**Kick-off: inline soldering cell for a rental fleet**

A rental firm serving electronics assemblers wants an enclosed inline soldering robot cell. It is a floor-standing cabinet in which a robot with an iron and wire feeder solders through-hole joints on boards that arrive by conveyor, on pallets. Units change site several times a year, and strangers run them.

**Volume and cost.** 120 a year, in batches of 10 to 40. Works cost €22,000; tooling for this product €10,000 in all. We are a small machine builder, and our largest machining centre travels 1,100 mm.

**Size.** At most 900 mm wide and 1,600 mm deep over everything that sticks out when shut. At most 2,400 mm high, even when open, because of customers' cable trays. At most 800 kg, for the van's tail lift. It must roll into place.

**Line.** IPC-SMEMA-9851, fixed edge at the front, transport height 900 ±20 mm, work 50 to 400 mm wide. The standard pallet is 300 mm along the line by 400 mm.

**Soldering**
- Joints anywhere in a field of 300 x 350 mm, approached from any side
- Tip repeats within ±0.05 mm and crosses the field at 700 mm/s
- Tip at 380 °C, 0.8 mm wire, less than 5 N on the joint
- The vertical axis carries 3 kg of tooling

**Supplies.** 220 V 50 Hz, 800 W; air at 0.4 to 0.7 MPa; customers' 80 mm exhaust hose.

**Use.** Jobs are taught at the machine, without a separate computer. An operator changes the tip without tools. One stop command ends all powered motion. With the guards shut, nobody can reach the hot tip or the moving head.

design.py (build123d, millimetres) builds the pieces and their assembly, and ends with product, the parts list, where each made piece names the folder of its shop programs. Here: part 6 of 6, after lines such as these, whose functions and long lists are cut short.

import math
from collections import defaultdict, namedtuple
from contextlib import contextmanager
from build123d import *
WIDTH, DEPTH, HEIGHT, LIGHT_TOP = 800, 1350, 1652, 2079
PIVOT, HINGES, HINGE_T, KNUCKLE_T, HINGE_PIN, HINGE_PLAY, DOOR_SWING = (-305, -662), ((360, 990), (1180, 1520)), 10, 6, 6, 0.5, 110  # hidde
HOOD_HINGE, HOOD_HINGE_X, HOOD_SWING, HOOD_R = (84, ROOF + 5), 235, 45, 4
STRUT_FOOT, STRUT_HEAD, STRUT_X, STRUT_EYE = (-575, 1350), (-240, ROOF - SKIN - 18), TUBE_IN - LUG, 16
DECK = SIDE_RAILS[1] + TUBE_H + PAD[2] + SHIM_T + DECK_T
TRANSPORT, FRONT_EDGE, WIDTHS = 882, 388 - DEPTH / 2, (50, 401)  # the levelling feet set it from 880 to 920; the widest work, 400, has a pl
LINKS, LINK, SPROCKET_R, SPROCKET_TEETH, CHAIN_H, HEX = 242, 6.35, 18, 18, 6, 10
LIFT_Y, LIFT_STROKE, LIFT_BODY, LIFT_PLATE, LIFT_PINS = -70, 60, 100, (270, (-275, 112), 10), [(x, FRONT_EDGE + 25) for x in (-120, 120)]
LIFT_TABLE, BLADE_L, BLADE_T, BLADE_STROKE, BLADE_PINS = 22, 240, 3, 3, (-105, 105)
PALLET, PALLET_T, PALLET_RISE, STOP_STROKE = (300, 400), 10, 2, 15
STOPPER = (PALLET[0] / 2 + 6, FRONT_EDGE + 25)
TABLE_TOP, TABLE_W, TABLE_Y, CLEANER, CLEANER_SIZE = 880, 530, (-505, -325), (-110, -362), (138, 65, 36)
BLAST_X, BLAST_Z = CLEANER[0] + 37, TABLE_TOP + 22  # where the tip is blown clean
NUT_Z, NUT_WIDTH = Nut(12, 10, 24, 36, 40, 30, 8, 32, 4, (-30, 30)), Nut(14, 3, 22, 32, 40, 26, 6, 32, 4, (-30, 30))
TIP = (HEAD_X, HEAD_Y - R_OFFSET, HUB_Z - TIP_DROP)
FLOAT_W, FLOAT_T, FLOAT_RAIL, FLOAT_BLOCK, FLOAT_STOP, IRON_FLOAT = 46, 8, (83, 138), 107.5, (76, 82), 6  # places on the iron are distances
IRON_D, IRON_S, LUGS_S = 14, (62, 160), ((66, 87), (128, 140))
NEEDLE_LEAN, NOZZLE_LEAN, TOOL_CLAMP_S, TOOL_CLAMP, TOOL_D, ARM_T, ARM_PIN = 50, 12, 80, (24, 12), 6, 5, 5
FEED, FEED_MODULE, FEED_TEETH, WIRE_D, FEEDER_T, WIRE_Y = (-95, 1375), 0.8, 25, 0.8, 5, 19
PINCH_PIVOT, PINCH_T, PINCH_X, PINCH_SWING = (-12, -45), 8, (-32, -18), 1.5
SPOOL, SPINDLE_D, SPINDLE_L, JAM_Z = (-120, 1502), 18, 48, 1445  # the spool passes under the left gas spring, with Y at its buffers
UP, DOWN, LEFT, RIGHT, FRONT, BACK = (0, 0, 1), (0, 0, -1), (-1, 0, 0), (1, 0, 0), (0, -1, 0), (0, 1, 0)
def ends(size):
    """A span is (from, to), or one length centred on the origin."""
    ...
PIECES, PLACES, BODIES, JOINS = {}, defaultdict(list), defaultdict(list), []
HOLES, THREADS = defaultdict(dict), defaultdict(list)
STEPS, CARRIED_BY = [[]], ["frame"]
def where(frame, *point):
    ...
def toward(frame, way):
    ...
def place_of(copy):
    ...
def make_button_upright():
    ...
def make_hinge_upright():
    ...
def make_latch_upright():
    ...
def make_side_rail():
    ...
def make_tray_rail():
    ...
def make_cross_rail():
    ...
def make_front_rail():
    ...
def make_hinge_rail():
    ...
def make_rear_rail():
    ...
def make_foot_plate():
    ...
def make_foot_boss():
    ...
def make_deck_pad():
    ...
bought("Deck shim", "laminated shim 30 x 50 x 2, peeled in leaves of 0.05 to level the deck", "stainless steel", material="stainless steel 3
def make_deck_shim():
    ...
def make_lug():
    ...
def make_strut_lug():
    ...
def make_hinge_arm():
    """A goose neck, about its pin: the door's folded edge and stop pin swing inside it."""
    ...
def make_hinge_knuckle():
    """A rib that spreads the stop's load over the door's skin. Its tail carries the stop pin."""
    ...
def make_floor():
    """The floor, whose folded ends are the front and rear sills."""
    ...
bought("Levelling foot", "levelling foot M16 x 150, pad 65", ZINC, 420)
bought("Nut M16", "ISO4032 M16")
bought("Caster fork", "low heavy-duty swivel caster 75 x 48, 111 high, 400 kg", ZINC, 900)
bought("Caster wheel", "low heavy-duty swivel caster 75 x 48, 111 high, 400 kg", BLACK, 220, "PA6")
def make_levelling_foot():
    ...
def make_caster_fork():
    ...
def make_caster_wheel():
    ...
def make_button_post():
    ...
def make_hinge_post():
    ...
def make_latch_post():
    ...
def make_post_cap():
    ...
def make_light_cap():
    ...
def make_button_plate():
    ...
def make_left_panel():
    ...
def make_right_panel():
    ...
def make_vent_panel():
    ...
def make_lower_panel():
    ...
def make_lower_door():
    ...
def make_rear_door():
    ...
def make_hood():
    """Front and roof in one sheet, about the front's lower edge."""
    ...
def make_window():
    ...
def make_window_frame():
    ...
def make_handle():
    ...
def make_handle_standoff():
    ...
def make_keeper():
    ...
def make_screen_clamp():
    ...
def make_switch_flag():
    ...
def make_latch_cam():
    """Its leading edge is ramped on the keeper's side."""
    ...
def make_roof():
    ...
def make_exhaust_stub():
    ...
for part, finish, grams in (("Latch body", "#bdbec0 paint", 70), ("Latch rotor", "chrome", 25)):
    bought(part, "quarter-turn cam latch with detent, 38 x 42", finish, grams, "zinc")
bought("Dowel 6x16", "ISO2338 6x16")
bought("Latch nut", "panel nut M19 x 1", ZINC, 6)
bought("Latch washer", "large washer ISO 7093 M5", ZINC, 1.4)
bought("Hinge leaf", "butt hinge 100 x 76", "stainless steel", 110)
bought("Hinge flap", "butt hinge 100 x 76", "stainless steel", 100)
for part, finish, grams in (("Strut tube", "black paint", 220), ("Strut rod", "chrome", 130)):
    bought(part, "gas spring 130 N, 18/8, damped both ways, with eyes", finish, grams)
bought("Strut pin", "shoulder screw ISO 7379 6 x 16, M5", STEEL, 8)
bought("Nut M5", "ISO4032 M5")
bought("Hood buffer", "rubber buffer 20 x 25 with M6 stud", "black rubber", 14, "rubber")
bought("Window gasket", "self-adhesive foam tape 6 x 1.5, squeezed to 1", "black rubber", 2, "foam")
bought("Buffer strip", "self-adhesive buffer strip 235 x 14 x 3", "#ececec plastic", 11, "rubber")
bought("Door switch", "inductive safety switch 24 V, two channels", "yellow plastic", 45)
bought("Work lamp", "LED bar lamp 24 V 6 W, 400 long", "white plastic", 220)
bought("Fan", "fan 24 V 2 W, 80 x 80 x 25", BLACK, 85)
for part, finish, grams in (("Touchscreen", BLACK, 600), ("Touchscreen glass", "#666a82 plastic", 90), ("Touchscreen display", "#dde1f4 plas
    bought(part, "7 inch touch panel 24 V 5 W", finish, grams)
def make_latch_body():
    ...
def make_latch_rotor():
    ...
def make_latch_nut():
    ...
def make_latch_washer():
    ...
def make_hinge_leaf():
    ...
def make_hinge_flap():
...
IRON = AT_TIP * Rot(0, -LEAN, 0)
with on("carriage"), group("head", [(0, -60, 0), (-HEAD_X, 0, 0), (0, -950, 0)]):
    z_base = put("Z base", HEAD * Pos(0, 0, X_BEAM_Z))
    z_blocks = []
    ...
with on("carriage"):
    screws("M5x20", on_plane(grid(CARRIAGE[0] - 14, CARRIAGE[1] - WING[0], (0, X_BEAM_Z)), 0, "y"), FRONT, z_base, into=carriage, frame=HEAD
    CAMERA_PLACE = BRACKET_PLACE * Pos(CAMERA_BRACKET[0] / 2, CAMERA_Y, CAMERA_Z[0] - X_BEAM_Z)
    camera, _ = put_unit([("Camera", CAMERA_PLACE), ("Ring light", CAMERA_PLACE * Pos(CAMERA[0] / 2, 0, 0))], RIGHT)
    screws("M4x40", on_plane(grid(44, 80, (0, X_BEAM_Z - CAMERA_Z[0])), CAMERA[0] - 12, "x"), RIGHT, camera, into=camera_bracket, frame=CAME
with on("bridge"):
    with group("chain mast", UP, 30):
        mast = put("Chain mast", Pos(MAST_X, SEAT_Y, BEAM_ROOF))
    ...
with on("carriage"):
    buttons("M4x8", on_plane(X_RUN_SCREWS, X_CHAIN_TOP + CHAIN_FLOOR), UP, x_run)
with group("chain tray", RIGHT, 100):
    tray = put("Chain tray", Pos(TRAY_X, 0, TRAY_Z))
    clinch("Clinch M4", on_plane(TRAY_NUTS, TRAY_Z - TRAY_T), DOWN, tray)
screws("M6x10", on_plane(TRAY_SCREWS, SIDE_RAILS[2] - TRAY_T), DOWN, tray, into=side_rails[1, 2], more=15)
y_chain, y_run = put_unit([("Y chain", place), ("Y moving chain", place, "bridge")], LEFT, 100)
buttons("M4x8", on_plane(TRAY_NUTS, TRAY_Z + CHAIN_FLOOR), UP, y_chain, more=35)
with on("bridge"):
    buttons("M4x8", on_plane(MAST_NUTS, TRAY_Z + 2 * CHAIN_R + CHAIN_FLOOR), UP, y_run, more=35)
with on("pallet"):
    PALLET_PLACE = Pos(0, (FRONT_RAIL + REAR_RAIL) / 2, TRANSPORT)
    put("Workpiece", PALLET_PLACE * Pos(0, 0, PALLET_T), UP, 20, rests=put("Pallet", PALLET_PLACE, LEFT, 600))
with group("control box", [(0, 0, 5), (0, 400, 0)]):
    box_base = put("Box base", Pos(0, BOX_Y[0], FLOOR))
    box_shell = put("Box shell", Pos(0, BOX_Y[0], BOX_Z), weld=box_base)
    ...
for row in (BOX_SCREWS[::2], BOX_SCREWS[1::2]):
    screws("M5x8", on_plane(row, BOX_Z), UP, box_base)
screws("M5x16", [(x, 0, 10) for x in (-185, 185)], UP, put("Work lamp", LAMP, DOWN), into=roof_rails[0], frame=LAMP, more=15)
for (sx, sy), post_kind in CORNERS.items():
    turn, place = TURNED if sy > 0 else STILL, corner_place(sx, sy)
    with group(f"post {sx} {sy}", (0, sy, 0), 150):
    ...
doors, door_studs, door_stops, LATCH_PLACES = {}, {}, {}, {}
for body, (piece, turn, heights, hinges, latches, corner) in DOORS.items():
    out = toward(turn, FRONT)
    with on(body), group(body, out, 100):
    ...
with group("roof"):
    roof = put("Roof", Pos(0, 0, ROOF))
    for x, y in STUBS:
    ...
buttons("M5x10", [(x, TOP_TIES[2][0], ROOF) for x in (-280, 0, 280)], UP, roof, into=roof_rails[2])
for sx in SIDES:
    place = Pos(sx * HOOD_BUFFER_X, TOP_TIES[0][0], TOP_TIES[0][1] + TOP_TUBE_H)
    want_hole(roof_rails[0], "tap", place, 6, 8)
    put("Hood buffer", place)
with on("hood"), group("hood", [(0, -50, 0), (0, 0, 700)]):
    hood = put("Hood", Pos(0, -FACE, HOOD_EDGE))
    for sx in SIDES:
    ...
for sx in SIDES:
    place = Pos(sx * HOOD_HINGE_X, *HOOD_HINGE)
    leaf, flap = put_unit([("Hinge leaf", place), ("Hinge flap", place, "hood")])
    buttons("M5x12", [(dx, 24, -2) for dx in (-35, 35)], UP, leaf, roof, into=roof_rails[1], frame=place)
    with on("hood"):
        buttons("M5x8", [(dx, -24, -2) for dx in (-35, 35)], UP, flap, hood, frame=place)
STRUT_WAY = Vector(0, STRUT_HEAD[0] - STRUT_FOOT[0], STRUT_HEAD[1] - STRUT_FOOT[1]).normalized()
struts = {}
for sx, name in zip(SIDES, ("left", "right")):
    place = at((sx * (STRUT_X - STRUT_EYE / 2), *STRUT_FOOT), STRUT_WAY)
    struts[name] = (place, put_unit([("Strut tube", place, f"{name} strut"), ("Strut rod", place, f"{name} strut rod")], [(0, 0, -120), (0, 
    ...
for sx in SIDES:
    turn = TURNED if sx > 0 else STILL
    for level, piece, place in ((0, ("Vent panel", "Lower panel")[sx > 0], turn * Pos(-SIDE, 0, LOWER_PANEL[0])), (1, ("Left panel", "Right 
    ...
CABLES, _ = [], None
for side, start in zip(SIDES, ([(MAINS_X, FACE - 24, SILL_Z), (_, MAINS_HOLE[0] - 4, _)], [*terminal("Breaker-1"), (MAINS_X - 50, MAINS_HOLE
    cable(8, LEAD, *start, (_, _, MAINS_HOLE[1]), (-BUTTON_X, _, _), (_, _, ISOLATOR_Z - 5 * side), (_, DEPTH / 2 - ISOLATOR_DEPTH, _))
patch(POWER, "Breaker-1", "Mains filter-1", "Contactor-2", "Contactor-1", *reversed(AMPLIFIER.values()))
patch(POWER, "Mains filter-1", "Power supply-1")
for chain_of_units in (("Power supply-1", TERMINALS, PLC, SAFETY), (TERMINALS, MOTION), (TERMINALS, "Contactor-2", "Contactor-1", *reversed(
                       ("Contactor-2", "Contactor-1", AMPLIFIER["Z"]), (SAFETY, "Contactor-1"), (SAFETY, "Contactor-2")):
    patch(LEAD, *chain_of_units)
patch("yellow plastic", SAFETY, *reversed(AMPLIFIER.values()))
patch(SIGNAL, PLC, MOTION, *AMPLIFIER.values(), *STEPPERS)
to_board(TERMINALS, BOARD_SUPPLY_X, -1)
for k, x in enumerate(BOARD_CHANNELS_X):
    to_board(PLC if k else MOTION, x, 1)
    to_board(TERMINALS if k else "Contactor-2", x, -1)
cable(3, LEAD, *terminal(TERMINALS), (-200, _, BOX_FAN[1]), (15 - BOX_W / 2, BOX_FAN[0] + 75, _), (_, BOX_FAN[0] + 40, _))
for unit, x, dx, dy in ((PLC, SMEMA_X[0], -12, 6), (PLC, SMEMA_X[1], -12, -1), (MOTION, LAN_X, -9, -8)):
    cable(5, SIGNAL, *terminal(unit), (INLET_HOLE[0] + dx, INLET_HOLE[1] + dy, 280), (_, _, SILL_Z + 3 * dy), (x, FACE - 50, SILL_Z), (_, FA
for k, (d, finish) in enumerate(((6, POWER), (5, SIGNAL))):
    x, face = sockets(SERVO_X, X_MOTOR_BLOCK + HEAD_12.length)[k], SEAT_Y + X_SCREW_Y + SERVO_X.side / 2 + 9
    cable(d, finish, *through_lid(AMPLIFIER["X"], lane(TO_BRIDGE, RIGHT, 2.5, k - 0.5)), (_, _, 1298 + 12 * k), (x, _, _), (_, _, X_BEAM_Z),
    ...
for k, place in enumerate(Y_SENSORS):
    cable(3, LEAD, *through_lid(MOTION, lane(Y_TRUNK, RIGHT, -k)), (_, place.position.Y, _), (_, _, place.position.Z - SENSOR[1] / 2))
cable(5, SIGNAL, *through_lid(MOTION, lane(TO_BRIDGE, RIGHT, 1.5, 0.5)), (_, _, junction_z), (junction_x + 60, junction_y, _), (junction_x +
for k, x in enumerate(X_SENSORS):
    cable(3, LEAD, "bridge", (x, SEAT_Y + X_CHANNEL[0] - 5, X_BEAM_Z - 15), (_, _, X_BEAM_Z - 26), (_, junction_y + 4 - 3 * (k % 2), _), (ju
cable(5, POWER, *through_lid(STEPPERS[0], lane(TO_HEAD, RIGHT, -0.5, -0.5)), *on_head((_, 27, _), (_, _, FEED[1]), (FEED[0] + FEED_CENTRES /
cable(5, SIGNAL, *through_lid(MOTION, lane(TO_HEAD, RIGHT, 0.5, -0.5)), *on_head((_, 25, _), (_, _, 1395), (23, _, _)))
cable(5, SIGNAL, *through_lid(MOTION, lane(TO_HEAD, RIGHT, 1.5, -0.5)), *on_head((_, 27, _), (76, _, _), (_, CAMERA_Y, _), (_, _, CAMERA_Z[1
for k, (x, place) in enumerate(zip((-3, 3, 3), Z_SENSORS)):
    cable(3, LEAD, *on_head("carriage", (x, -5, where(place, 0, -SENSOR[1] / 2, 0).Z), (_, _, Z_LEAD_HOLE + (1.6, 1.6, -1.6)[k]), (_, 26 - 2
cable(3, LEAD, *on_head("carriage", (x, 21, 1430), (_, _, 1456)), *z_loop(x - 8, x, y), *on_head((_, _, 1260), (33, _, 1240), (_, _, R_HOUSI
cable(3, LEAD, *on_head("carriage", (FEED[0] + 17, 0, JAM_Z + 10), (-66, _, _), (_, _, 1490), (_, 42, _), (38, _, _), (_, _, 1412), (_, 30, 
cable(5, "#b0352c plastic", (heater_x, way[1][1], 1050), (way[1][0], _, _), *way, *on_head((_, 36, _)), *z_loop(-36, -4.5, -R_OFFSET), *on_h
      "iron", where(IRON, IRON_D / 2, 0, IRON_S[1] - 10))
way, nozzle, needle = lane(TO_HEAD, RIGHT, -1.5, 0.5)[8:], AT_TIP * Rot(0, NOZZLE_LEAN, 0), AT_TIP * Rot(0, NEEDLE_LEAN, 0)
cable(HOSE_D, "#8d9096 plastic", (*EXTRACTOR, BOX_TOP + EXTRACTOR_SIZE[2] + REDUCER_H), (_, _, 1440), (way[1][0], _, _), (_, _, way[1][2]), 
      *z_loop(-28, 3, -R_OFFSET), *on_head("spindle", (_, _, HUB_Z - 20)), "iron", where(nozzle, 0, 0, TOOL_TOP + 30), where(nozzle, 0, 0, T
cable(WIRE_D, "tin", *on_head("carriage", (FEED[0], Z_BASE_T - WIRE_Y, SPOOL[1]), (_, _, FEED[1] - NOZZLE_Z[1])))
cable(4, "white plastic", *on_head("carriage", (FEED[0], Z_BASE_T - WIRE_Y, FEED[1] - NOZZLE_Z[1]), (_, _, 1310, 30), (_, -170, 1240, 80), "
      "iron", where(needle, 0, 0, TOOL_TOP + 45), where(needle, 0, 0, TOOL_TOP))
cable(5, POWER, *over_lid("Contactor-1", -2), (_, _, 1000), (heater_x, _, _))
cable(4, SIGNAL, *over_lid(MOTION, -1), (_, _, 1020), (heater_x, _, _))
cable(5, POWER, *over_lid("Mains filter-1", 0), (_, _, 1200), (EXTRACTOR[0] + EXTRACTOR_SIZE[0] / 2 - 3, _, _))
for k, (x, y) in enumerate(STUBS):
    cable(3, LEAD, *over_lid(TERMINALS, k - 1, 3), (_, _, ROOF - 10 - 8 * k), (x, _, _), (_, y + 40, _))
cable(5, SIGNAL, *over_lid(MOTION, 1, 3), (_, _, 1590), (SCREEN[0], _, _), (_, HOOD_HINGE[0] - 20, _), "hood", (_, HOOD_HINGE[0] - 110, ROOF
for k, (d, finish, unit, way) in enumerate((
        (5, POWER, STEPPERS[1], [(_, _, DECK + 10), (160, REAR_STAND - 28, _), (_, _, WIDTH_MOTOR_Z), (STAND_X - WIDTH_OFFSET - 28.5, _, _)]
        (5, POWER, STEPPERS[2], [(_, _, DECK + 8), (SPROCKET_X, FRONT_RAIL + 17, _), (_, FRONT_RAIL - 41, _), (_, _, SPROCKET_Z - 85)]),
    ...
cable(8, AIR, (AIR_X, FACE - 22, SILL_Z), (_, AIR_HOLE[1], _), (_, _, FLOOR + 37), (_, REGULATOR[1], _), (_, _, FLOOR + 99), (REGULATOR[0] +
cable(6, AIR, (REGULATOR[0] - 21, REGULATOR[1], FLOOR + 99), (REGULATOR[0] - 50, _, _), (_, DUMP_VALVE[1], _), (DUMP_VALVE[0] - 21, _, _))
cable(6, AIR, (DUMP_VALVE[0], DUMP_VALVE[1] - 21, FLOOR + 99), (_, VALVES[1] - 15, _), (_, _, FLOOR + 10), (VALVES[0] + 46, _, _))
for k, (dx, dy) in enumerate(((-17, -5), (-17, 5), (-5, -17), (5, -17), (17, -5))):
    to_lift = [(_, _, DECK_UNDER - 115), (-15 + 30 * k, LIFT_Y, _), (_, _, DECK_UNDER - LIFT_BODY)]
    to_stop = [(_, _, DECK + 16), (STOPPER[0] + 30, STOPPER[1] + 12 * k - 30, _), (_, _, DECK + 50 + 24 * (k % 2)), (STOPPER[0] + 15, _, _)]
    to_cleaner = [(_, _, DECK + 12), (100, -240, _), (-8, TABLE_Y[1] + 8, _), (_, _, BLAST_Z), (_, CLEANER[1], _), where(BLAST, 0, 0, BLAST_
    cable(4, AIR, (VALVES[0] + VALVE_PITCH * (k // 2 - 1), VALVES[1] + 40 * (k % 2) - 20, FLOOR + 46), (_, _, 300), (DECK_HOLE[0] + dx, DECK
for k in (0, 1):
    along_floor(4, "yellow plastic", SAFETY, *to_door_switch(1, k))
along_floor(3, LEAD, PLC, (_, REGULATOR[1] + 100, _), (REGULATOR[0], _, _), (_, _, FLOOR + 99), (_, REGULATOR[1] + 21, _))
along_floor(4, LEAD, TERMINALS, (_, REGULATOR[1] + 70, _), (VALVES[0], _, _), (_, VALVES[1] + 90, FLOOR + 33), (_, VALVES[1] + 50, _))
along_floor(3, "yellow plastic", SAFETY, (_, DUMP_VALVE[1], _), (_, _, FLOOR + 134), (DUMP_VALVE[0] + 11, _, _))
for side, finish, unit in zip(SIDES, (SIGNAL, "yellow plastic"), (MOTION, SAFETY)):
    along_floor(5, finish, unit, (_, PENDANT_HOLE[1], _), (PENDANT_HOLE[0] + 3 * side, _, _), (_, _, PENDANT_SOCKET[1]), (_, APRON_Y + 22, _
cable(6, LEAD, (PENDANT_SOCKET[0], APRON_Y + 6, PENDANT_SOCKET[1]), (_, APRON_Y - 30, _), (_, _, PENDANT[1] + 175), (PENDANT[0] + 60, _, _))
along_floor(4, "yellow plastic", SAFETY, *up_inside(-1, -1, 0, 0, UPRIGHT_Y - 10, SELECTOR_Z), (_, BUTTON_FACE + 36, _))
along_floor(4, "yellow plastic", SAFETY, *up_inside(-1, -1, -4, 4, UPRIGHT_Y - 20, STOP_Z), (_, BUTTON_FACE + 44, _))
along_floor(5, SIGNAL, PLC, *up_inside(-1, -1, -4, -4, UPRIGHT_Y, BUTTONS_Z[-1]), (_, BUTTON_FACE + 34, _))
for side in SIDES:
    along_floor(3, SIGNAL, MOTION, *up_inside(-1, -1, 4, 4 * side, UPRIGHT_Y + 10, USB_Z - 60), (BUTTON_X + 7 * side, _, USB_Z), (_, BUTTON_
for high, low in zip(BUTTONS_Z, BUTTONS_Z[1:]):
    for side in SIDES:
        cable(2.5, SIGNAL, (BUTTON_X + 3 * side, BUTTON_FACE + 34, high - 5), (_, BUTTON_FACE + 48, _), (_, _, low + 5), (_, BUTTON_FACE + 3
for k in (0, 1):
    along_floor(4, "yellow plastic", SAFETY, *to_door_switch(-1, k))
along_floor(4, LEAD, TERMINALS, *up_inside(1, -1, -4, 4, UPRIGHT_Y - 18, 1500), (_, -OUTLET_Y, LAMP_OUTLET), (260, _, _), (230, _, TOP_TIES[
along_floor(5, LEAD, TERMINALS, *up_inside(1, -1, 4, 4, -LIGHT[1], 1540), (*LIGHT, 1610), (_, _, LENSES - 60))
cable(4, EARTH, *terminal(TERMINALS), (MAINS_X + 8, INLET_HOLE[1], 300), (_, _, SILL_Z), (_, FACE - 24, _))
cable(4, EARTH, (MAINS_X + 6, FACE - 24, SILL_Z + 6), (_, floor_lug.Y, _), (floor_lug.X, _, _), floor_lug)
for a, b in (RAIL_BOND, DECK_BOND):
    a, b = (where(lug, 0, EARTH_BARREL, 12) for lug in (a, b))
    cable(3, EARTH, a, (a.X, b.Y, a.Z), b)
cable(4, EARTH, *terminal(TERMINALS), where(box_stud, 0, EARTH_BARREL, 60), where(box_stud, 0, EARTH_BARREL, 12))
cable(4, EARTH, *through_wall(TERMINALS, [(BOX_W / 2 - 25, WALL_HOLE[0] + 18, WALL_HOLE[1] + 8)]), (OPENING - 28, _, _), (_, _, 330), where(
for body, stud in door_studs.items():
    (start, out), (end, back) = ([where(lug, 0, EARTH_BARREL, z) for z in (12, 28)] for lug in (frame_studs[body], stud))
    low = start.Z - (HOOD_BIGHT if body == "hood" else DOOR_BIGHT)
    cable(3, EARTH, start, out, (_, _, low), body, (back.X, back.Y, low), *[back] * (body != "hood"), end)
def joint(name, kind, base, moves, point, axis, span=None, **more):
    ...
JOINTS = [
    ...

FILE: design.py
    joint("pallet", "slide", "frame", "pallet", PALLET_PLACE.position, RIGHT, ends(PALLET[0] + WIDTH), loose=True, after={"stop": -STOP_STROKE}),
    joint("blade", "slide", "rear rail", "blade", place_of(blade).position, UP, (0, BLADE_STROKE + BLADE_PLAY)),
    joint("lift", "slide", "frame", "lift", LIFT.position, UP, (0, LIFT_STROKE)),
    joint("stop", "slide", "frame", "stop", (*STOPPER, DECK), UP, (-STOP_STROKE, 0)),
    joint("hood", "hinge", "frame", "hood", (0, *HOOD_HINGE), LEFT, (0, HOOD_SWING), holds_by=list(struts["left"][1])),
    *[joint(f"{name} strut", "hinge", "frame", f"{name} strut", place.position, RIGHT) for name, (place, _) in struts.items()],
    *[joint(f"{name} strut rod", "slide", f"{name} strut", f"{name} strut rod", place.position, STRUT_WAY, (0, STRUT_STROKE)) for name, (place, _) in struts.items()],
    *[joint(name, "hinge", body, name, place.position, toward(place, UP), (0, 90), holds_by=parts) for name, (body, place, parts) in LATCH_PLACES.items()],
    *[joint(body, "hinge", "frame", body, where(turn, *PIVOT, hinges[0]), DOWN, (0, DOOR_SWING), holds_by="hand", after={f"{body} latch {z}": 90 for z in latches})
      for body, (_, turn, _, hinges, latches, _) in DOORS.items()],
]

COUPLES = [
    *[{"follows": f"{axis.lower()} screw", "drive": axis, "ratio": sign * 360 / DRIVES[axis].nut.lead, "between": [f"{axis} screw-1", f"{axis} nut-1"], "unit": True} for axis, sign in (("Y", 1), ("X", -1), ("Z", -1))],
    {"follows": "r motor", "drive": "R", "between": [r_motor_pulley, r_pulley], "belt": "R belt-1"},
    {"follows": "pinch wheel", "drive": "feed wheel", "ratio": -1, "between": [pinch_gear, feed_gear]},
    {"follows": WIDTH_BODIES[1], "drive": "width", "ratio": -360 / NUT_WIDTH.lead, "between": [width_screws[1], width_nuts[1]], "unit": True},
    {"follows": "width motor", "drive": WIDTH_BODIES[1], "between": width_pulleys[:2], "belt": "Motor belt-1"},
    {"follows": WIDTH_BODIES[-1], "drive": WIDTH_BODIES[1], "between": width_pulleys[:1:-1], "belt": "Cross belt-1"},
    {"follows": "belt idler", "drive": WIDTH_BODIES[1], "between": [belt_idler, width_pulleys[2]], "belt": "Cross belt-1"},
    {"follows": "front idler", "drive": "drive shaft", "between": front_sprockets[::-1], "belt": front_chain},
    # The rear sprocket slides along the hexagon shaft as on a spline
    {"follows": "rear sprocket", "drive": "drive shaft", "ratio": 1, "between": [rear_sprockets[0], "Drive shaft-1"]},
    {"follows": "rear idler", "drive": "rear sprocket", "between": rear_sprockets[::-1], "belt": rear_chain},
]


def screw_force(torque, nut, efficiency=0.9):
    return round(torque * math.tau * efficiency / nut.lead * 1000)


DRIVEN = [
    *[{"joint": axis, "by": [f"{axis} motor-1", f"{axis} motor shaft-1"], "rated": screw_force(torque, DRIVES[axis].nut), "peak": screw_force(3 * torque, DRIVES[axis].nut), "speed": speed, "brake": axis == "Z"}
      for axis, torque, speed in (("Y", 1.27, 800), ("X", 0.64, 800), ("Z", 0.32, 400))],
    {"joint": "R", "by": [r_motor, r_motor_shaft], "rated": 0.6, "peak": 1.8, "speed": 800},
    {"joint": "feed wheel", "by": [feed_motor, feed_shaft], "rated": 0.2, "peak": 0.28, "speed": 300},
    {"joint": "width", "by": [width_motor, width_shaft], "rated": screw_force(0.5, NUT_WIDTH, 0.3), "peak": screw_force(0.9, NUT_WIDTH, 0.3), "speed": 20},
    {"joint": "drive shaft", "by": [transport_motor, transport_sleeve], "rated": 0.9, "peak": 1.5, "speed": 950},
    {"joint": "lift", "by": [lift_cylinder, lift_table], "rated": 400, "peak": 560, "speed": 100},
    {"joint": "stop", "by": [stop_cylinder, stop_rod], "rated": 150, "peak": 220, "speed": 100},
]


def tip_to(x, y, z, turn, seconds):
    return {"move": {"X": x - TIP[0], "Y": y - TIP[1], "Z": z - TIP[2], "R": turn}, "seconds": seconds}


def solder(x, y, turn, fed):
    """Comes down beside a row of pins, feeds wire while it drags the tip along them, and rises."""
    y, z = y + PALLET_PLACE.position.Y + 1.5, TRANSPORT + PALLET_T + BOARD_SIZE[2] + 1.6
    drag = tip_to(x + 20, y, z, turn, 0.7)
    drag["move"] |= {"feed wheel": fed, "spool": -fed * ROLLER_D / (2 * (FEED[0] - SPOOL[0]))}
    return [tip_to(x, y, z + 45, turn, 0.6), tip_to(x, y, z, turn, 0.3), drag, tip_to(x + 20, y, z + 45, turn, 0.25)]


def convey(x, seconds):
    return {"move": {"pallet": x, "drive shaft": math.degrees(x / SPROCKET_R)}, "seconds": seconds}


SHOW = [{"move": {"hood": HOOD_SWING, **convey(-PALLET[0], 0)["move"]}, "seconds": 1}, convey(0, 1), {"move": {"lift": LIFT_STROKE - PALLET_RISE}, "seconds": 0.3},
        *solder(*JOINT_ROWS[2], 0, 120), *solder(*JOINT_ROWS[3], 90, 240), *solder(*JOINT_ROWS[1], -135, 360),
        *[tip_to(BLAST_X, CLEANER[1], z, 0, seconds) for z, seconds in ((TIP[2], 0.6), (BLAST_Z, 0.3), (TIP[2], 0.3))],
        {"move": {"X": 0, "Y": 0, "lift": 0, "stop": -STOP_STROKE}, "seconds": 0.8}, {"move": {"hood": 0, **convey(PALLET[0], 0)["move"]}, "seconds": 1}]


def placed(piece, shape):
    return [place * shape for place in PLACES[piece]]


if __name__ == "__main__":
    assembly = Compound(children=[
        *placed("Button upright", make_button_upright()),  # Button upright
        *placed("Side rail", make_side_rail()),  # Side rail
        *placed("Latch upright", make_latch_upright()),  # Latch upright
        *placed("Tray rail", make_tray_rail()),  # Tray rail
        *placed("Hinge upright", make_hinge_upright()),  # Hinge upright
        *placed("Cross rail", make_cross_rail()),  # Cross rail
        *placed("Front rail", make_front_rail()),  # Front rail
        *placed("Hinge rail", make_hinge_rail()),  # Hinge rail
        *placed("Rear rail", make_rear_rail()),  # Rear rail
        *placed("Foot plate", make_foot_plate()),  # Foot plate
        *placed("Foot boss", make_foot_boss()),  # Foot boss
        *placed("Lug", make_lug()),  # Lug
        *placed("Deck pad", make_deck_pad()),  # Deck pad
        *placed("Strut lug", make_strut_lug()),  # Strut lug
        *placed("Hinge arm", make_hinge_arm()),  # Hinge arm
        *placed("Weld stud", make_weld_stud()),  # Weld stud
        *placed("Levelling foot", make_levelling_foot()),  # Levelling foot
        *placed("Nut M16", make_nut("M16")),  # Nut M16
        *placed("Caster fork", make_caster_fork()),  # Caster fork
        *placed("Caster wheel", make_caster_wheel()),  # Caster wheel
        *placed("Screw M8x16", make_screw("M8x16")),  # Screw M8x16
        *placed("Earth lug", make_earth_lug()),  # Earth lug
        *placed("Nut M4", make_nut("M4")),  # Nut M4
        *placed("Grommet 24", make_grommet("24")),  # Grommet 24
        *placed("Grommet 12", make_grommet("12")),  # Grommet 12
        *placed("Floor", make_floor()),  # Floor
        *placed("Clinch M4", make_clinch("M4")),  # Clinch M4
        *placed("Clinch M5", make_clinch("M5")),  # Clinch M5
        *placed("Grommet 16", make_grommet("16")),  # Grommet 16
        *placed("Mains inlet", make_mains_inlet()),  # Mains inlet
        *placed("Switch nut", make_switch_nut()),  # Switch nut
        *placed("Air inlet", make_air_inlet()),  # Air inlet
        *placed("Line socket", make_line_socket()),  # Line socket
        *placed("Button screw M6x12", make_button_screw("M6x12")),  # Button screw M6x12
        *placed("Air regulator", make_air_regulator()),  # Air regulator
        *placed("Screw M4x8", make_screw("M4x8")),  # Screw M4x8
        *placed("Dump valve", make_dump_valve()),  # Dump valve
        *placed("Valve block", make_valve_block()),  # Valve block
        *placed("Screw M4x25", make_screw("M4x25")),  # Screw M4x25
        *placed("Deck shim", make_deck_shim()),  # Deck shim
        *placed("Deck", make_deck()),  # Deck
        *placed("Grommet 50", make_grommet("50")),  # Grommet 50
        *placed("Lift cylinder", make_lift_cylinder()),  # Lift cylinder
        *placed("Lift table", make_lift_table()),  # Lift table
        *placed("Screw M6x20", make_screw("M6x20")),  # Screw M6x20
        *placed("Lift plate", make_lift_plate()),  # Lift plate
        *placed("Locating pin", make_locating_pin()),  # Locating pin
        *placed("Screw M6x16", make_screw("M6x16")),  # Screw M6x16
        *placed("Top sensor", make_top_sensor()),  # Top sensor
        *placed("Screw M3x12", make_screw("M3x12")),  # Screw M3x12
        *placed("Width screw", make_width_screw()),  # Width screw
        *placed("Width nut", make_width_nut()),  # Width nut
        *placed("Left carrier", make_left_carrier()),  # Left carrier
        *placed("Screw M4x16", make_screw("M4x16")),  # Screw M4x16
        *placed("Ball bushing", make_ball_bushing()),  # Ball bushing
        *placed("Guide shaft", make_guide_shaft()),  # Guide shaft
        *placed("Shaft collar", make_shaft_collar()),  # Shaft collar
        *placed("Set screw M6x8", make_set_screw("M6x8")),  # Set screw M6x8
        *placed("Left stand", make_left_stand()),  # Left stand
        *placed("Outer ring 6000", make_outer_ring("6000")),  # Outer ring 6000
        *placed("Inner ring 6000", make_inner_ring("6000")),  # Inner ring 6000
        *placed("Set screw M6x12", make_set_screw("M6x12")),  # Set screw M6x12
        *placed("Right stand", make_right_stand()),  # Right stand
        *placed("Screw M6x35", make_screw("M6x35")),  # Screw M6x35
        *placed("Right carrier", make_right_carrier()),  # Right carrier
        *placed("Motor stand", make_motor_stand()),  # Motor stand
        *placed("Width motor", make_width_motor()),  # Width motor
        *placed("Width motor shaft", make_width_motor_shaft()),  # Width motor shaft
        *placed("Washer M4", make_washer("M4")),  # Washer M4
        *placed("Screw M4x12", make_screw("M4x12")),  # Screw M4x12
        *placed("Width pulley", make_width_pulley()),  # Width pulley
        *placed("Set screw M3x4", make_set_screw("M3x4")),  # Set screw M3x4
        *placed("Idler bracket", make_idler_bracket()),  # Idler bracket
        *placed("Screw M5x12", make_screw("M5x12")),  # Screw M5x12
        *placed("Pulley hub", make_idler_hub("Pulley hub")),  # Pulley hub
        *placed("Idler pulley", make_idler_pulley()),  # Idler pulley
        *placed("Washer M6", make_washer("M6")),  # Washer M6
        *placed("Screw M6x12", make_screw("M6x12")),  # Screw M6x12
        *placed("Motor belt", make_motor_belt()),  # Motor belt
        *placed("Cross belt", make_cross_belt()),  # Cross belt
        *placed("Conveyor rail", make_conveyor_rail()),  # Conveyor rail
        *placed("Outer ring 6903", make_outer_ring("6903")),  # Outer ring 6903
        *placed("Inner ring 6903", make_inner_ring("6903")),  # Inner ring 6903
        *placed("Sprocket", make_sprocket()),  # Sprocket
        *placed("Sprocket hub", make_idler_hub("Sprocket hub")),  # Sprocket hub
        *placed("Idler sprocket", make_idler_sprocket()),  # Idler sprocket
        *placed("Screw M6x30", make_screw("M6x30")),  # Screw M6x30
        *placed("Chain guide", make_chain_guide()),  # Chain guide
        *placed("Button screw M4x16", make_button_screw("M4x16")),  # Button screw M4x16
        *placed("Transport chain", make_transport_chain()),  # Transport chain
        *placed("Drive cover", make_drive_cover()),  # Drive cover
        *placed("Button screw M4x25", make_button_screw("M4x25")),  # Button screw M4x25
        *placed("Idler cover", make_idler_cover()),  # Idler cover
        *placed("Board sensor", make_board_sensor()),  # Board sensor
        *placed("Screw M3x25", make_screw("M3x25")),  # Screw M3x25
        *placed("Moving rail", make_moving_rail()),  # Moving rail
        *placed("Lifter blade", make_lifter_blade()),  # Lifter blade
        *placed("Blade pin", make_blade_pin()),  # Blade pin
        *placed("Edge guide", make_edge_guide()),  # Edge guide
        *placed("Button screw M4x20", make_button_screw("M4x20")),  # Button screw M4x20
        *placed("Hold down lip", make_hold_down_lip()),  # Hold down lip
        *placed("Shaft stand", make_shaft_stand()),  # Shaft stand
        *placed("Hex bush", make_hex_bush()),  # Hex bush
        *placed("Drive shaft", make_drive_shaft()),  # Drive shaft
        *placed("Transport motor", make_transport_motor()),  # Transport motor
        *placed("Transport sleeve", make_transport_sleeve()),  # Transport sleeve
        *placed("Screw M3x40", make_screw("M3x40")),  # Screw M3x40
        *placed("Set screw M4x5", make_set_screw("M4x5")),  # Set screw M4x5
        *placed("Stop cylinder", make_stop_cylinder()),  # Stop cylinder
        *placed("Stop rod", make_stop_rod()),  # Stop rod
        *placed("Screw M5x30", make_screw("M5x30")),  # Screw M5x30
        *placed("Button screw M4x8", make_button_screw("M4x8")),  # Button screw M4x8
        *placed("Front table", make_front_table()),  # Front table
        *placed("Button screw M5x12", make_button_screw("M5x12")),  # Button screw M5x12
        *placed("Cleaner box", make_cleaner_box()),  # Cleaner box
        *placed("Button screw M4x6", make_button_screw("M4x6")),  # Button screw M4x6
        *placed("Blast nozzle", make_blast_nozzle()),  # Blast nozzle
        *placed("Nut M5", make_nut("M5")),  # Nut M5
        *placed("Brass wool", make_brass_wool()),  # Brass wool
        *placed("Tip calibrator", make_tip_calibrator()),  # Tip calibrator
        *placed("Screw M4x20", make_screw("M4x20")),  # Screw M4x20
        *placed("Screw M12x35", make_screw("M12x35")),  # Screw M12x35
        *placed("Pendant holder", make_pendant_holder()),  # Pendant holder
        *placed("Pendant", make_pendant()),  # Pendant
        *placed("Guide beam", make_guide_beam()),  # Guide beam
        *placed("Dowel 6x12", make_dowel("6x12")),  # Dowel 6x12
        *placed("Column", make_column()),  # Column
        *placed("Dowel 6x50", make_dowel("6x50")),  # Dowel 6x50
        *placed("Screw M8x30", make_screw("M8x30")),  # Screw M8x30
        *placed("Column foot", make_column_foot()),  # Column foot
        *placed("Screw M8x20", make_screw("M8x20")),  # Screw M8x20
        *placed("Y rail", make_rail("Y")),  # Y rail
        *placed("Screw M5x20", make_screw("M5x20")),  # Screw M5x20
        *placed("Y block", make_block("Y")),  # Y block
        *placed("Buffer", make_buffer()),  # Buffer
        *placed("Saddle", make_saddle()),  # Saddle
        *placed("Screw M5x16", make_screw("M5x16")),  # Screw M5x16
        *placed("Drive beam", make_drive_beam()),  # Drive beam
        *placed("Dowel 5x12", make_dowel("5x12")),  # Dowel 5x12
        *placed("Y screw", make_ball_screw("Y")),  # Y screw
        *placed("Y nut", make_ball_nut("Y")),  # Y nut
        *placed("Y end block", make_y_end_block()),  # Y end block
        *placed("Y motor block", make_y_motor_block()),  # Y motor block
        *placed("Outer ring 7001 pair", make_outer_ring("7001 pair")),  # Outer ring 7001 pair
        *placed("Inner ring 7001 pair", make_inner_ring("7001 pair")),  # Inner ring 7001 pair
        *placed("Large cap", make_large_cap()),  # Large cap
        *placed("Locknut 12", make_locknut("12")),  # Locknut 12
        *placed("Coupling 12", make_coupling("12")),  # Coupling 12
        *placed("Y motor", make_servo("Y")),  # Y motor
        *placed("Y motor shaft", make_servo_shaft("Y")),  # Y motor shaft
        *placed("Screw M3x10", make_screw("M3x10")),  # Screw M3x10
        *placed("Front sensor", make_front_sensor()),  # Front sensor
        *placed("Y flag", make_y_flag()),  # Y flag
        *placed("Cross beam", make_cross_beam()),  # Cross beam
        *placed("X rail", make_rail("X")),  # X rail
        *placed("X block", make_block("X")),  # X block
        *placed("X screw", make_ball_screw("X")),  # X screw
        *placed("X nut", make_ball_nut("X")),  # X nut
        *placed("Nut block", make_nut_block()),  # Nut block
        *placed("X end block", make_x_end_block()),  # X end block
        *placed("X motor block", make_x_motor_block()),  # X motor block
        *placed("X motor", make_servo("X")),  # X motor
        *placed("X motor shaft", make_servo_shaft("X")),  # X motor shaft
        *placed("Carriage", make_carriage()),  # Carriage
        *placed("Screw M4x10", make_screw("M4x10")),  # Screw M4x10
        *placed("Beam end", make_beam_end()),  # Beam end
        *placed("Button screw M5x20", make_button_screw("M5x20")),  # Button screw M5x20
        *placed("Beam lid", make_beam_lid()),  # Beam lid
        *placed("Button screw M3x8", make_button_screw("M3x8")),  # Button screw M3x8
        *placed("Junction box", make_junction_box()),  # Junction box
        *placed("Z base", make_z_base()),  # Z base
        *placed("Z rail", make_rail("Z")),  # Z rail
        *placed("Z block", make_block("Z")),  # Z block
        *placed("Z screw", make_ball_screw("Z")),  # Z screw
        *placed("Z nut", make_ball_nut("Z")),  # Z nut
        *placed("Z slide", make_z_slide()),  # Z slide
        *placed("R housing", make_r_housing()),  # R housing
        *placed("Outer ring 7004", make_outer_ring("7004")),  # Outer ring 7004
        *placed("Inner ring 7004", make_inner_ring("7004")),  # Inner ring 7004
        *placed("Outer spacer", make_outer_spacer()),  # Outer spacer
        *placed("Inner spacer", make_inner_spacer()),  # Inner spacer
        *placed("R shaft", make_r_shaft()),  # R shaft
        *placed("R plate", make_r_plate()),  # R plate
        *placed("Z end block", make_z_end_block()),  # Z end block
        *placed("Outer ring 626", make_outer_ring("626")),  # Outer ring 626
        *placed("Inner ring 626", make_inner_ring("626")),  # Inner ring 626
        *placed("Z motor block", make_z_motor_block()),  # Z motor block
        *placed("Outer ring 708 pair", make_outer_ring("708 pair")),  # Outer ring 708 pair
        *placed("Inner ring 708 pair", make_inner_ring("708 pair")),  # Inner ring 708 pair
        *placed("Small cap", make_small_cap()),  # Small cap
        *placed("Locknut 8", make_locknut("8")),  # Locknut 8
        *placed("Coupling 8", make_coupling("8")),  # Coupling 8
        *placed("Z motor", make_servo("Z")),  # Z motor
        *placed("Z motor shaft", make_servo_shaft("Z")),  # Z motor shaft
        *placed("Screw M3x30", make_screw("M3x30")),  # Screw M3x30
        *placed("R motor", make_servo("R")),  # R motor
        *placed("R motor shaft", make_servo_shaft("R")),  # R motor shaft
        *placed("R motor pulley", make_r_motor_pulley()),  # R motor pulley
        *placed("R pulley", make_r_pulley()),  # R pulley
        *placed("R locknut", make_r_locknut()),  # R locknut
        *placed("R belt", make_r_belt()),  # R belt
        *placed("Belt guard", make_belt_guard()),  # Belt guard
        *placed("Grommet 20", make_grommet("20")),  # Grommet 20
        *placed("Hub", make_hub()),  # Hub
        *placed("R flag", make_r_flag()),  # R flag
        *placed("Screw M3x6", make_screw("M3x6")),  # Screw M3x6
        *placed("Dowel 4x10", make_dowel("4x10")),  # Dowel 4x10
        *placed("Arc bracket", make_arc_bracket()),  # Arc bracket
        *placed("Float base", make_float_base()),  # Float base
        *placed("Float rail", make_rail("Float")),  # Float rail
        *placed("Float block", make_block("Float")),  # Float block
        *placed("Screw M3x8", make_screw("M3x8")),  # Screw M3x8
        *placed("Iron holder", make_iron_holder()),  # Iron holder
        *placed("Iron spring", make_iron_spring()),  # Iron spring
        *placed("Iron", make_iron()),  # Iron
        *placed("Tip", make_tip()),  # Tip
        *placed("Sleeve nut", make_sleeve_nut()),  # Sleeve nut
        *placed("Tool arm", make_tool_arm()),  # Tool arm
        *placed("Tool clamp", make_tool_clamp()),  # Tool clamp
        *placed("Dowel 5x10", make_dowel("5x10")),  # Dowel 5x10
        *placed("Fume nozzle", make_fume_nozzle()),  # Fume nozzle
        *placed("Needle", make_needle()),  # Needle
        *placed("Thumb screw", make_thumb_screw()),  # Thumb screw
        *placed("Washer M5", make_washer("M5")),  # Washer M5
        *placed("Camera bracket", make_camera_bracket()),  # Camera bracket
        *placed("Head cover", make_head_cover()),  # Head cover
        *placed("Head cap", make_head_cap()),  # Head cap
        *placed("Button screw M4x10", make_button_screw("M4x10")),  # Button screw M4x10
        *placed("Feeder plate", make_feeder_plate()),  # Feeder plate
        *placed("Feed motor", make_feed_motor()),  # Feed motor
        *placed("Feed motor shaft", make_feed_motor_shaft()),  # Feed motor shaft
        *placed("Feed wheel", make_feed_wheel()),  # Feed wheel
        *placed("Feed gear", make_feed_gear()),  # Feed gear
        *placed("Set screw M3x3", make_set_screw("M3x3")),  # Set screw M3x3
        *placed("Pinch arm", make_pinch_arm()),  # Pinch arm
        *placed("Pinch wheel", make_pinch_wheel()),  # Pinch wheel
        *placed("Wheel pin", make_wheel_pin()),  # Wheel pin
        *placed("Arm pin", make_arm_pin()),  # Arm pin
        *placed("Wire guide", make_wire_guide()),  # Wire guide
        *placed("Wire nozzle", make_wire_nozzle()),  # Wire nozzle
        *placed("Screw M3x20", make_screw("M3x20")),  # Screw M3x20
        *placed("Pinch spring", make_pinch_spring()),  # Pinch spring
        *placed("Washer M3", make_washer("M3")),  # Washer M3
        *placed("Screw M3x35", make_screw("M3x35")),  # Screw M3x35
        *placed("Jam sensor", make_jam_sensor()),  # Jam sensor
        *placed("Spool spindle", make_spool_spindle()),  # Spool spindle
        *placed("Spool", make_spool()),  # Spool
        *placed("Spool knob", make_spool_knob()),  # Spool knob
        *placed("Chain bracket", make_chain_bracket()),  # Chain bracket
        *placed("Camera", make_camera()),  # Camera
        *placed("Ring light", make_ring_light()),  # Ring light
        *placed("Screw M4x40", make_screw("M4x40")),  # Screw M4x40
        *placed("Chain mast", make_chain_mast()),  # Chain mast
        *placed("Screw M5x10", make_screw("M5x10")),  # Screw M5x10
        *placed("X chain", make_drag_chain("X")),  # X chain
        *placed("X moving chain", make_drag_chain("X", moves=True)),  # X moving chain
        *placed("Chain tray", make_chain_tray()),  # Chain tray
        *placed("Screw M6x10", make_screw("M6x10")),  # Screw M6x10
        *placed("Y chain", make_drag_chain("Y")),  # Y chain
        *placed("Y moving chain", make_drag_chain("Y", moves=True)),  # Y moving chain
        *placed("Pallet", make_pallet()),  # Pallet
        *placed("Workpiece", make_workpiece()),  # Workpiece
        *placed("Box base", make_box_base()),  # Box base
        *placed("Box shell", make_box_shell()),  # Box shell
        *placed("Standoff M5x12", make_standoff("M5x12")),  # Standoff M5x12
        *placed("Box lid", make_box_lid()),  # Box lid

        *placed("Fume extractor", make_fume_extractor()),  # Fume extractor
        *placed("Extractor lid", make_extractor_lid()),  # Extractor lid
        *placed("Heater controller", make_heater_controller()),  # Heater controller
        *placed("Grommet 64", make_grommet("64")),  # Grommet 64
        *placed("Grommet 40", make_grommet("40")),  # Grommet 40
        *placed("Backplate", make_backplate()),  # Backplate
        *placed("Servo drive", make_wall_unit("Servo drive")),  # Servo drive
        *placed("Stepper drive", make_wall_unit("Stepper drive")),  # Stepper drive
        *placed("Motion controller", make_wall_unit("Motion controller")),  # Motion controller
        *placed("Mains filter", make_wall_unit("Mains filter")),  # Mains filter
        *placed("Din rail", make_din_rail()),  # Din rail
        *placed("End bracket", make_din_unit("End bracket")),  # End bracket
        *placed("Plc", make_din_unit("Plc")),  # Plc
        *placed("Safety relay", make_din_unit("Safety relay")),  # Safety relay
        *placed("Power supply", make_din_unit("Power supply")),  # Power supply
        *placed("Contactor", make_din_unit("Contactor")),  # Contactor
        *placed("Breaker", make_din_unit("Breaker")),  # Breaker
        *placed("Terminal strip", make_din_unit("Terminal strip")),  # Terminal strip
        *placed("Board spacer", make_board_spacer()),  # Board spacer
        *placed("Interface board", make_interface_board()),  # Interface board
        *placed("Button screw M5x10", make_button_screw("M5x10")),  # Button screw M5x10
        *placed("Fan", make_fan()),  # Fan
        *placed("Button screw M4x12", make_button_screw("M4x12")),  # Button screw M4x12
        *placed("Box cover", make_box_cover()),  # Box cover
        *placed("Screw M5x8", make_screw("M5x8")),  # Screw M5x8
        *placed("Work lamp", make_work_lamp()),  # Work lamp
        *placed("Button post", make_button_post()),  # Button post
        *placed("Post cap", make_post_cap()),  # Post cap
        *placed("Button plate", make_button_plate()),  # Button plate
        *placed("Stop switch", make_stop_switch()),  # Stop switch
        *placed("Stop mushroom", make_stop_mushroom()),  # Stop mushroom
        *placed("Stop legend", make_stop_legend()),  # Stop legend
        *placed("Selector", make_selector()),  # Selector
        *placed("Selector knob", make_selector_knob()),  # Selector knob
        *placed("Green button", make_green_button()),  # Green button
        *placed("Yellow button", make_yellow_button()),  # Yellow button
        *placed("White button", make_white_button()),  # White button
        *placed("Usb socket", make_usb_socket()),  # Usb socket
        *placed("Latch post", make_latch_post()),  # Latch post
        *placed("Light cap", make_light_cap()),  # Light cap
        *placed("Stack light", make_stack_light()),  # Stack light
        *placed("Green lens", make_lens()),  # Green lens
        *placed("Yellow lens", make_lens()),  # Yellow lens
        *placed("Red lens", make_lens()),  # Red lens
        *placed("Keeper", make_keeper()),  # Keeper
        *placed("Door switch", make_door_switch()),  # Door switch
        *placed("Hinge post", make_hinge_post()),  # Hinge post
        *placed("Isolator", make_isolator()),  # Isolator
        *placed("Lower door", make_lower_door()),  # Lower door
        *placed("Hinge knuckle", make_hinge_knuckle()),  # Hinge knuckle
        *placed("Switch flag", make_switch_flag()),  # Switch flag
        *placed("Latch body", make_latch_body()),  # Latch body
        *placed("Latch rotor", make_latch_rotor()),  # Latch rotor
        *placed("Latch nut", make_latch_nut()),  # Latch nut
        *placed("Dowel 6x16", make_dowel("6x16")),  # Dowel 6x16
        *placed("Latch cam", make_latch_cam()),  # Latch cam
        *placed("Latch washer", make_latch_washer()),  # Latch washer
        *placed("Rear door", make_rear_door()),  # Rear door
        *placed("Roof", make_roof()),  # Roof
        *placed("Exhaust stub", make_exhaust_stub()),  # Exhaust stub
        *placed("Hood buffer", make_hood_buffer()),  # Hood buffer
        *placed("Hood", make_hood()),  # Hood
        *placed("Hood stop", make_hood_stop()),  # Hood stop
        *placed("Hood gusset", make_hood_gusset()),  # Hood gusset
        *placed("Window gasket", make_window_gasket()),  # Window gasket
        *placed("Window", make_window()),  # Window
        *placed("Window frame", make_window_frame()),  # Window frame
        *placed("Touchscreen", make_touchscreen()),  # Touchscreen
        *placed("Touchscreen glass", make_touchscreen_glass()),  # Touchscreen glass
        *placed("Touchscreen display", make_touchscreen_display()),  # Touchscreen display
        *placed("Screen clamp", make_screen_clamp()),  # Screen clamp
        *placed("Handle standoff", make_handle_standoff()),  # Handle standoff
        *placed("Handle", make_handle()),  # Handle
        *placed("Buffer strip", make_buffer_strip()),  # Buffer strip
        *placed("Hinge leaf", make_hinge_leaf()),  # Hinge leaf
        *placed("Hinge flap", make_hinge_flap()),  # Hinge flap
        *placed("Button screw M5x8", make_button_screw("M5x8")),  # Button screw M5x8
        *placed("Strut tube", make_strut_tube()),  # Strut tube
        *placed("Strut rod", make_strut_rod()),  # Strut rod
        *placed("Strut pin", make_strut_pin()),  # Strut pin
        *placed("Vent panel", make_vent_panel()),  # Vent panel
        *placed("Left panel", make_left_panel()),  # Left panel
        *placed("Lower panel", make_lower_panel()),  # Lower panel
        *placed("Right panel", make_right_panel()),  # Right panel
    ])

    product = {
        "name": "Enclosed inline soldering robot cell",
        "yearly": 120,
        "pieces": {piece: {**facts, **({"threads": THREADS[piece]} if THREADS[piece] else {})} for piece, facts in PIECES.items() if PLACES[piece]},
        "bodies": BODIES,
        "joins": JOINS,
        "joints": JOINTS,
        "couples": COUPLES,
        "followers": [{"joint": "blade", "between": [blade, lift_plate], "toward": -1}],
        "drives": DRIVEN,
        "loops": [{"between": [f"{name} strut rod", "hood"], "at": [place.position.X, *STRUT_HEAD], "axis": RIGHT} for name, (place, _) in struts.items()],
        "stops": [*[{"joint": body, "at": DOOR_SWING, "between": pair} for body, pair in door_stops.items()],
                  {"joint": "hood", "at": HOOD_SWING, "between": [hood_stop, stop_pin]},
                  *[{"joint": "tip float", "at": end, "between": [holder, float_base]} for end in (0, IRON_FLOAT)],
                  *[{"joint": "blade", "at": end, "between": [blade, blade_pin]} for end in (0, BLADE_STROKE + BLADE_PLAY)],
                  {"joint": "pinch arm", "at": 0, "between": [pinch_arm, guide]}, {"joint": "pinch arm", "at": PINCH_SWING, "between": [pinch_arm, pinch_stop]}],
        "springs": [{"copy": "Iron spring-1", "from": ["iron", list(where(IRON, *SPRING_AT, LUGS_S[1][1]))], "to": ["spindle", list(where(IRON, *SPRING_AT, EAR_S[0]))]},
                    {"copy": "Pinch spring-1", "from": ["pinch arm", list(PINCH_SPRING.position)], "to": ["carriage", list(where(PINCH_SPRING, 0, 0, PINCH_FITTED))]}],
        "tools": [{"on": "Tip-1", "at": TIP, "payload_kg": 3}],
        "cables": CABLES,
        "order": STEPS[0],
        "show": SHOW,
        "spec": {"size": [WIDTH, None, LIGHT_TOP], "grams": 700000, "volts": 220, "watts": 800, "hot": {"Tip-1": 380},
                 "flows": [{"of": "air", "bar": 0, "in": list(where(nozzle, 0, 0, NOZZLE_S + TOOL_D)), "out": list(where(nozzle, 0, 0, TOOL_TOP - TOOL_D)), "bore": 5}]},
    }
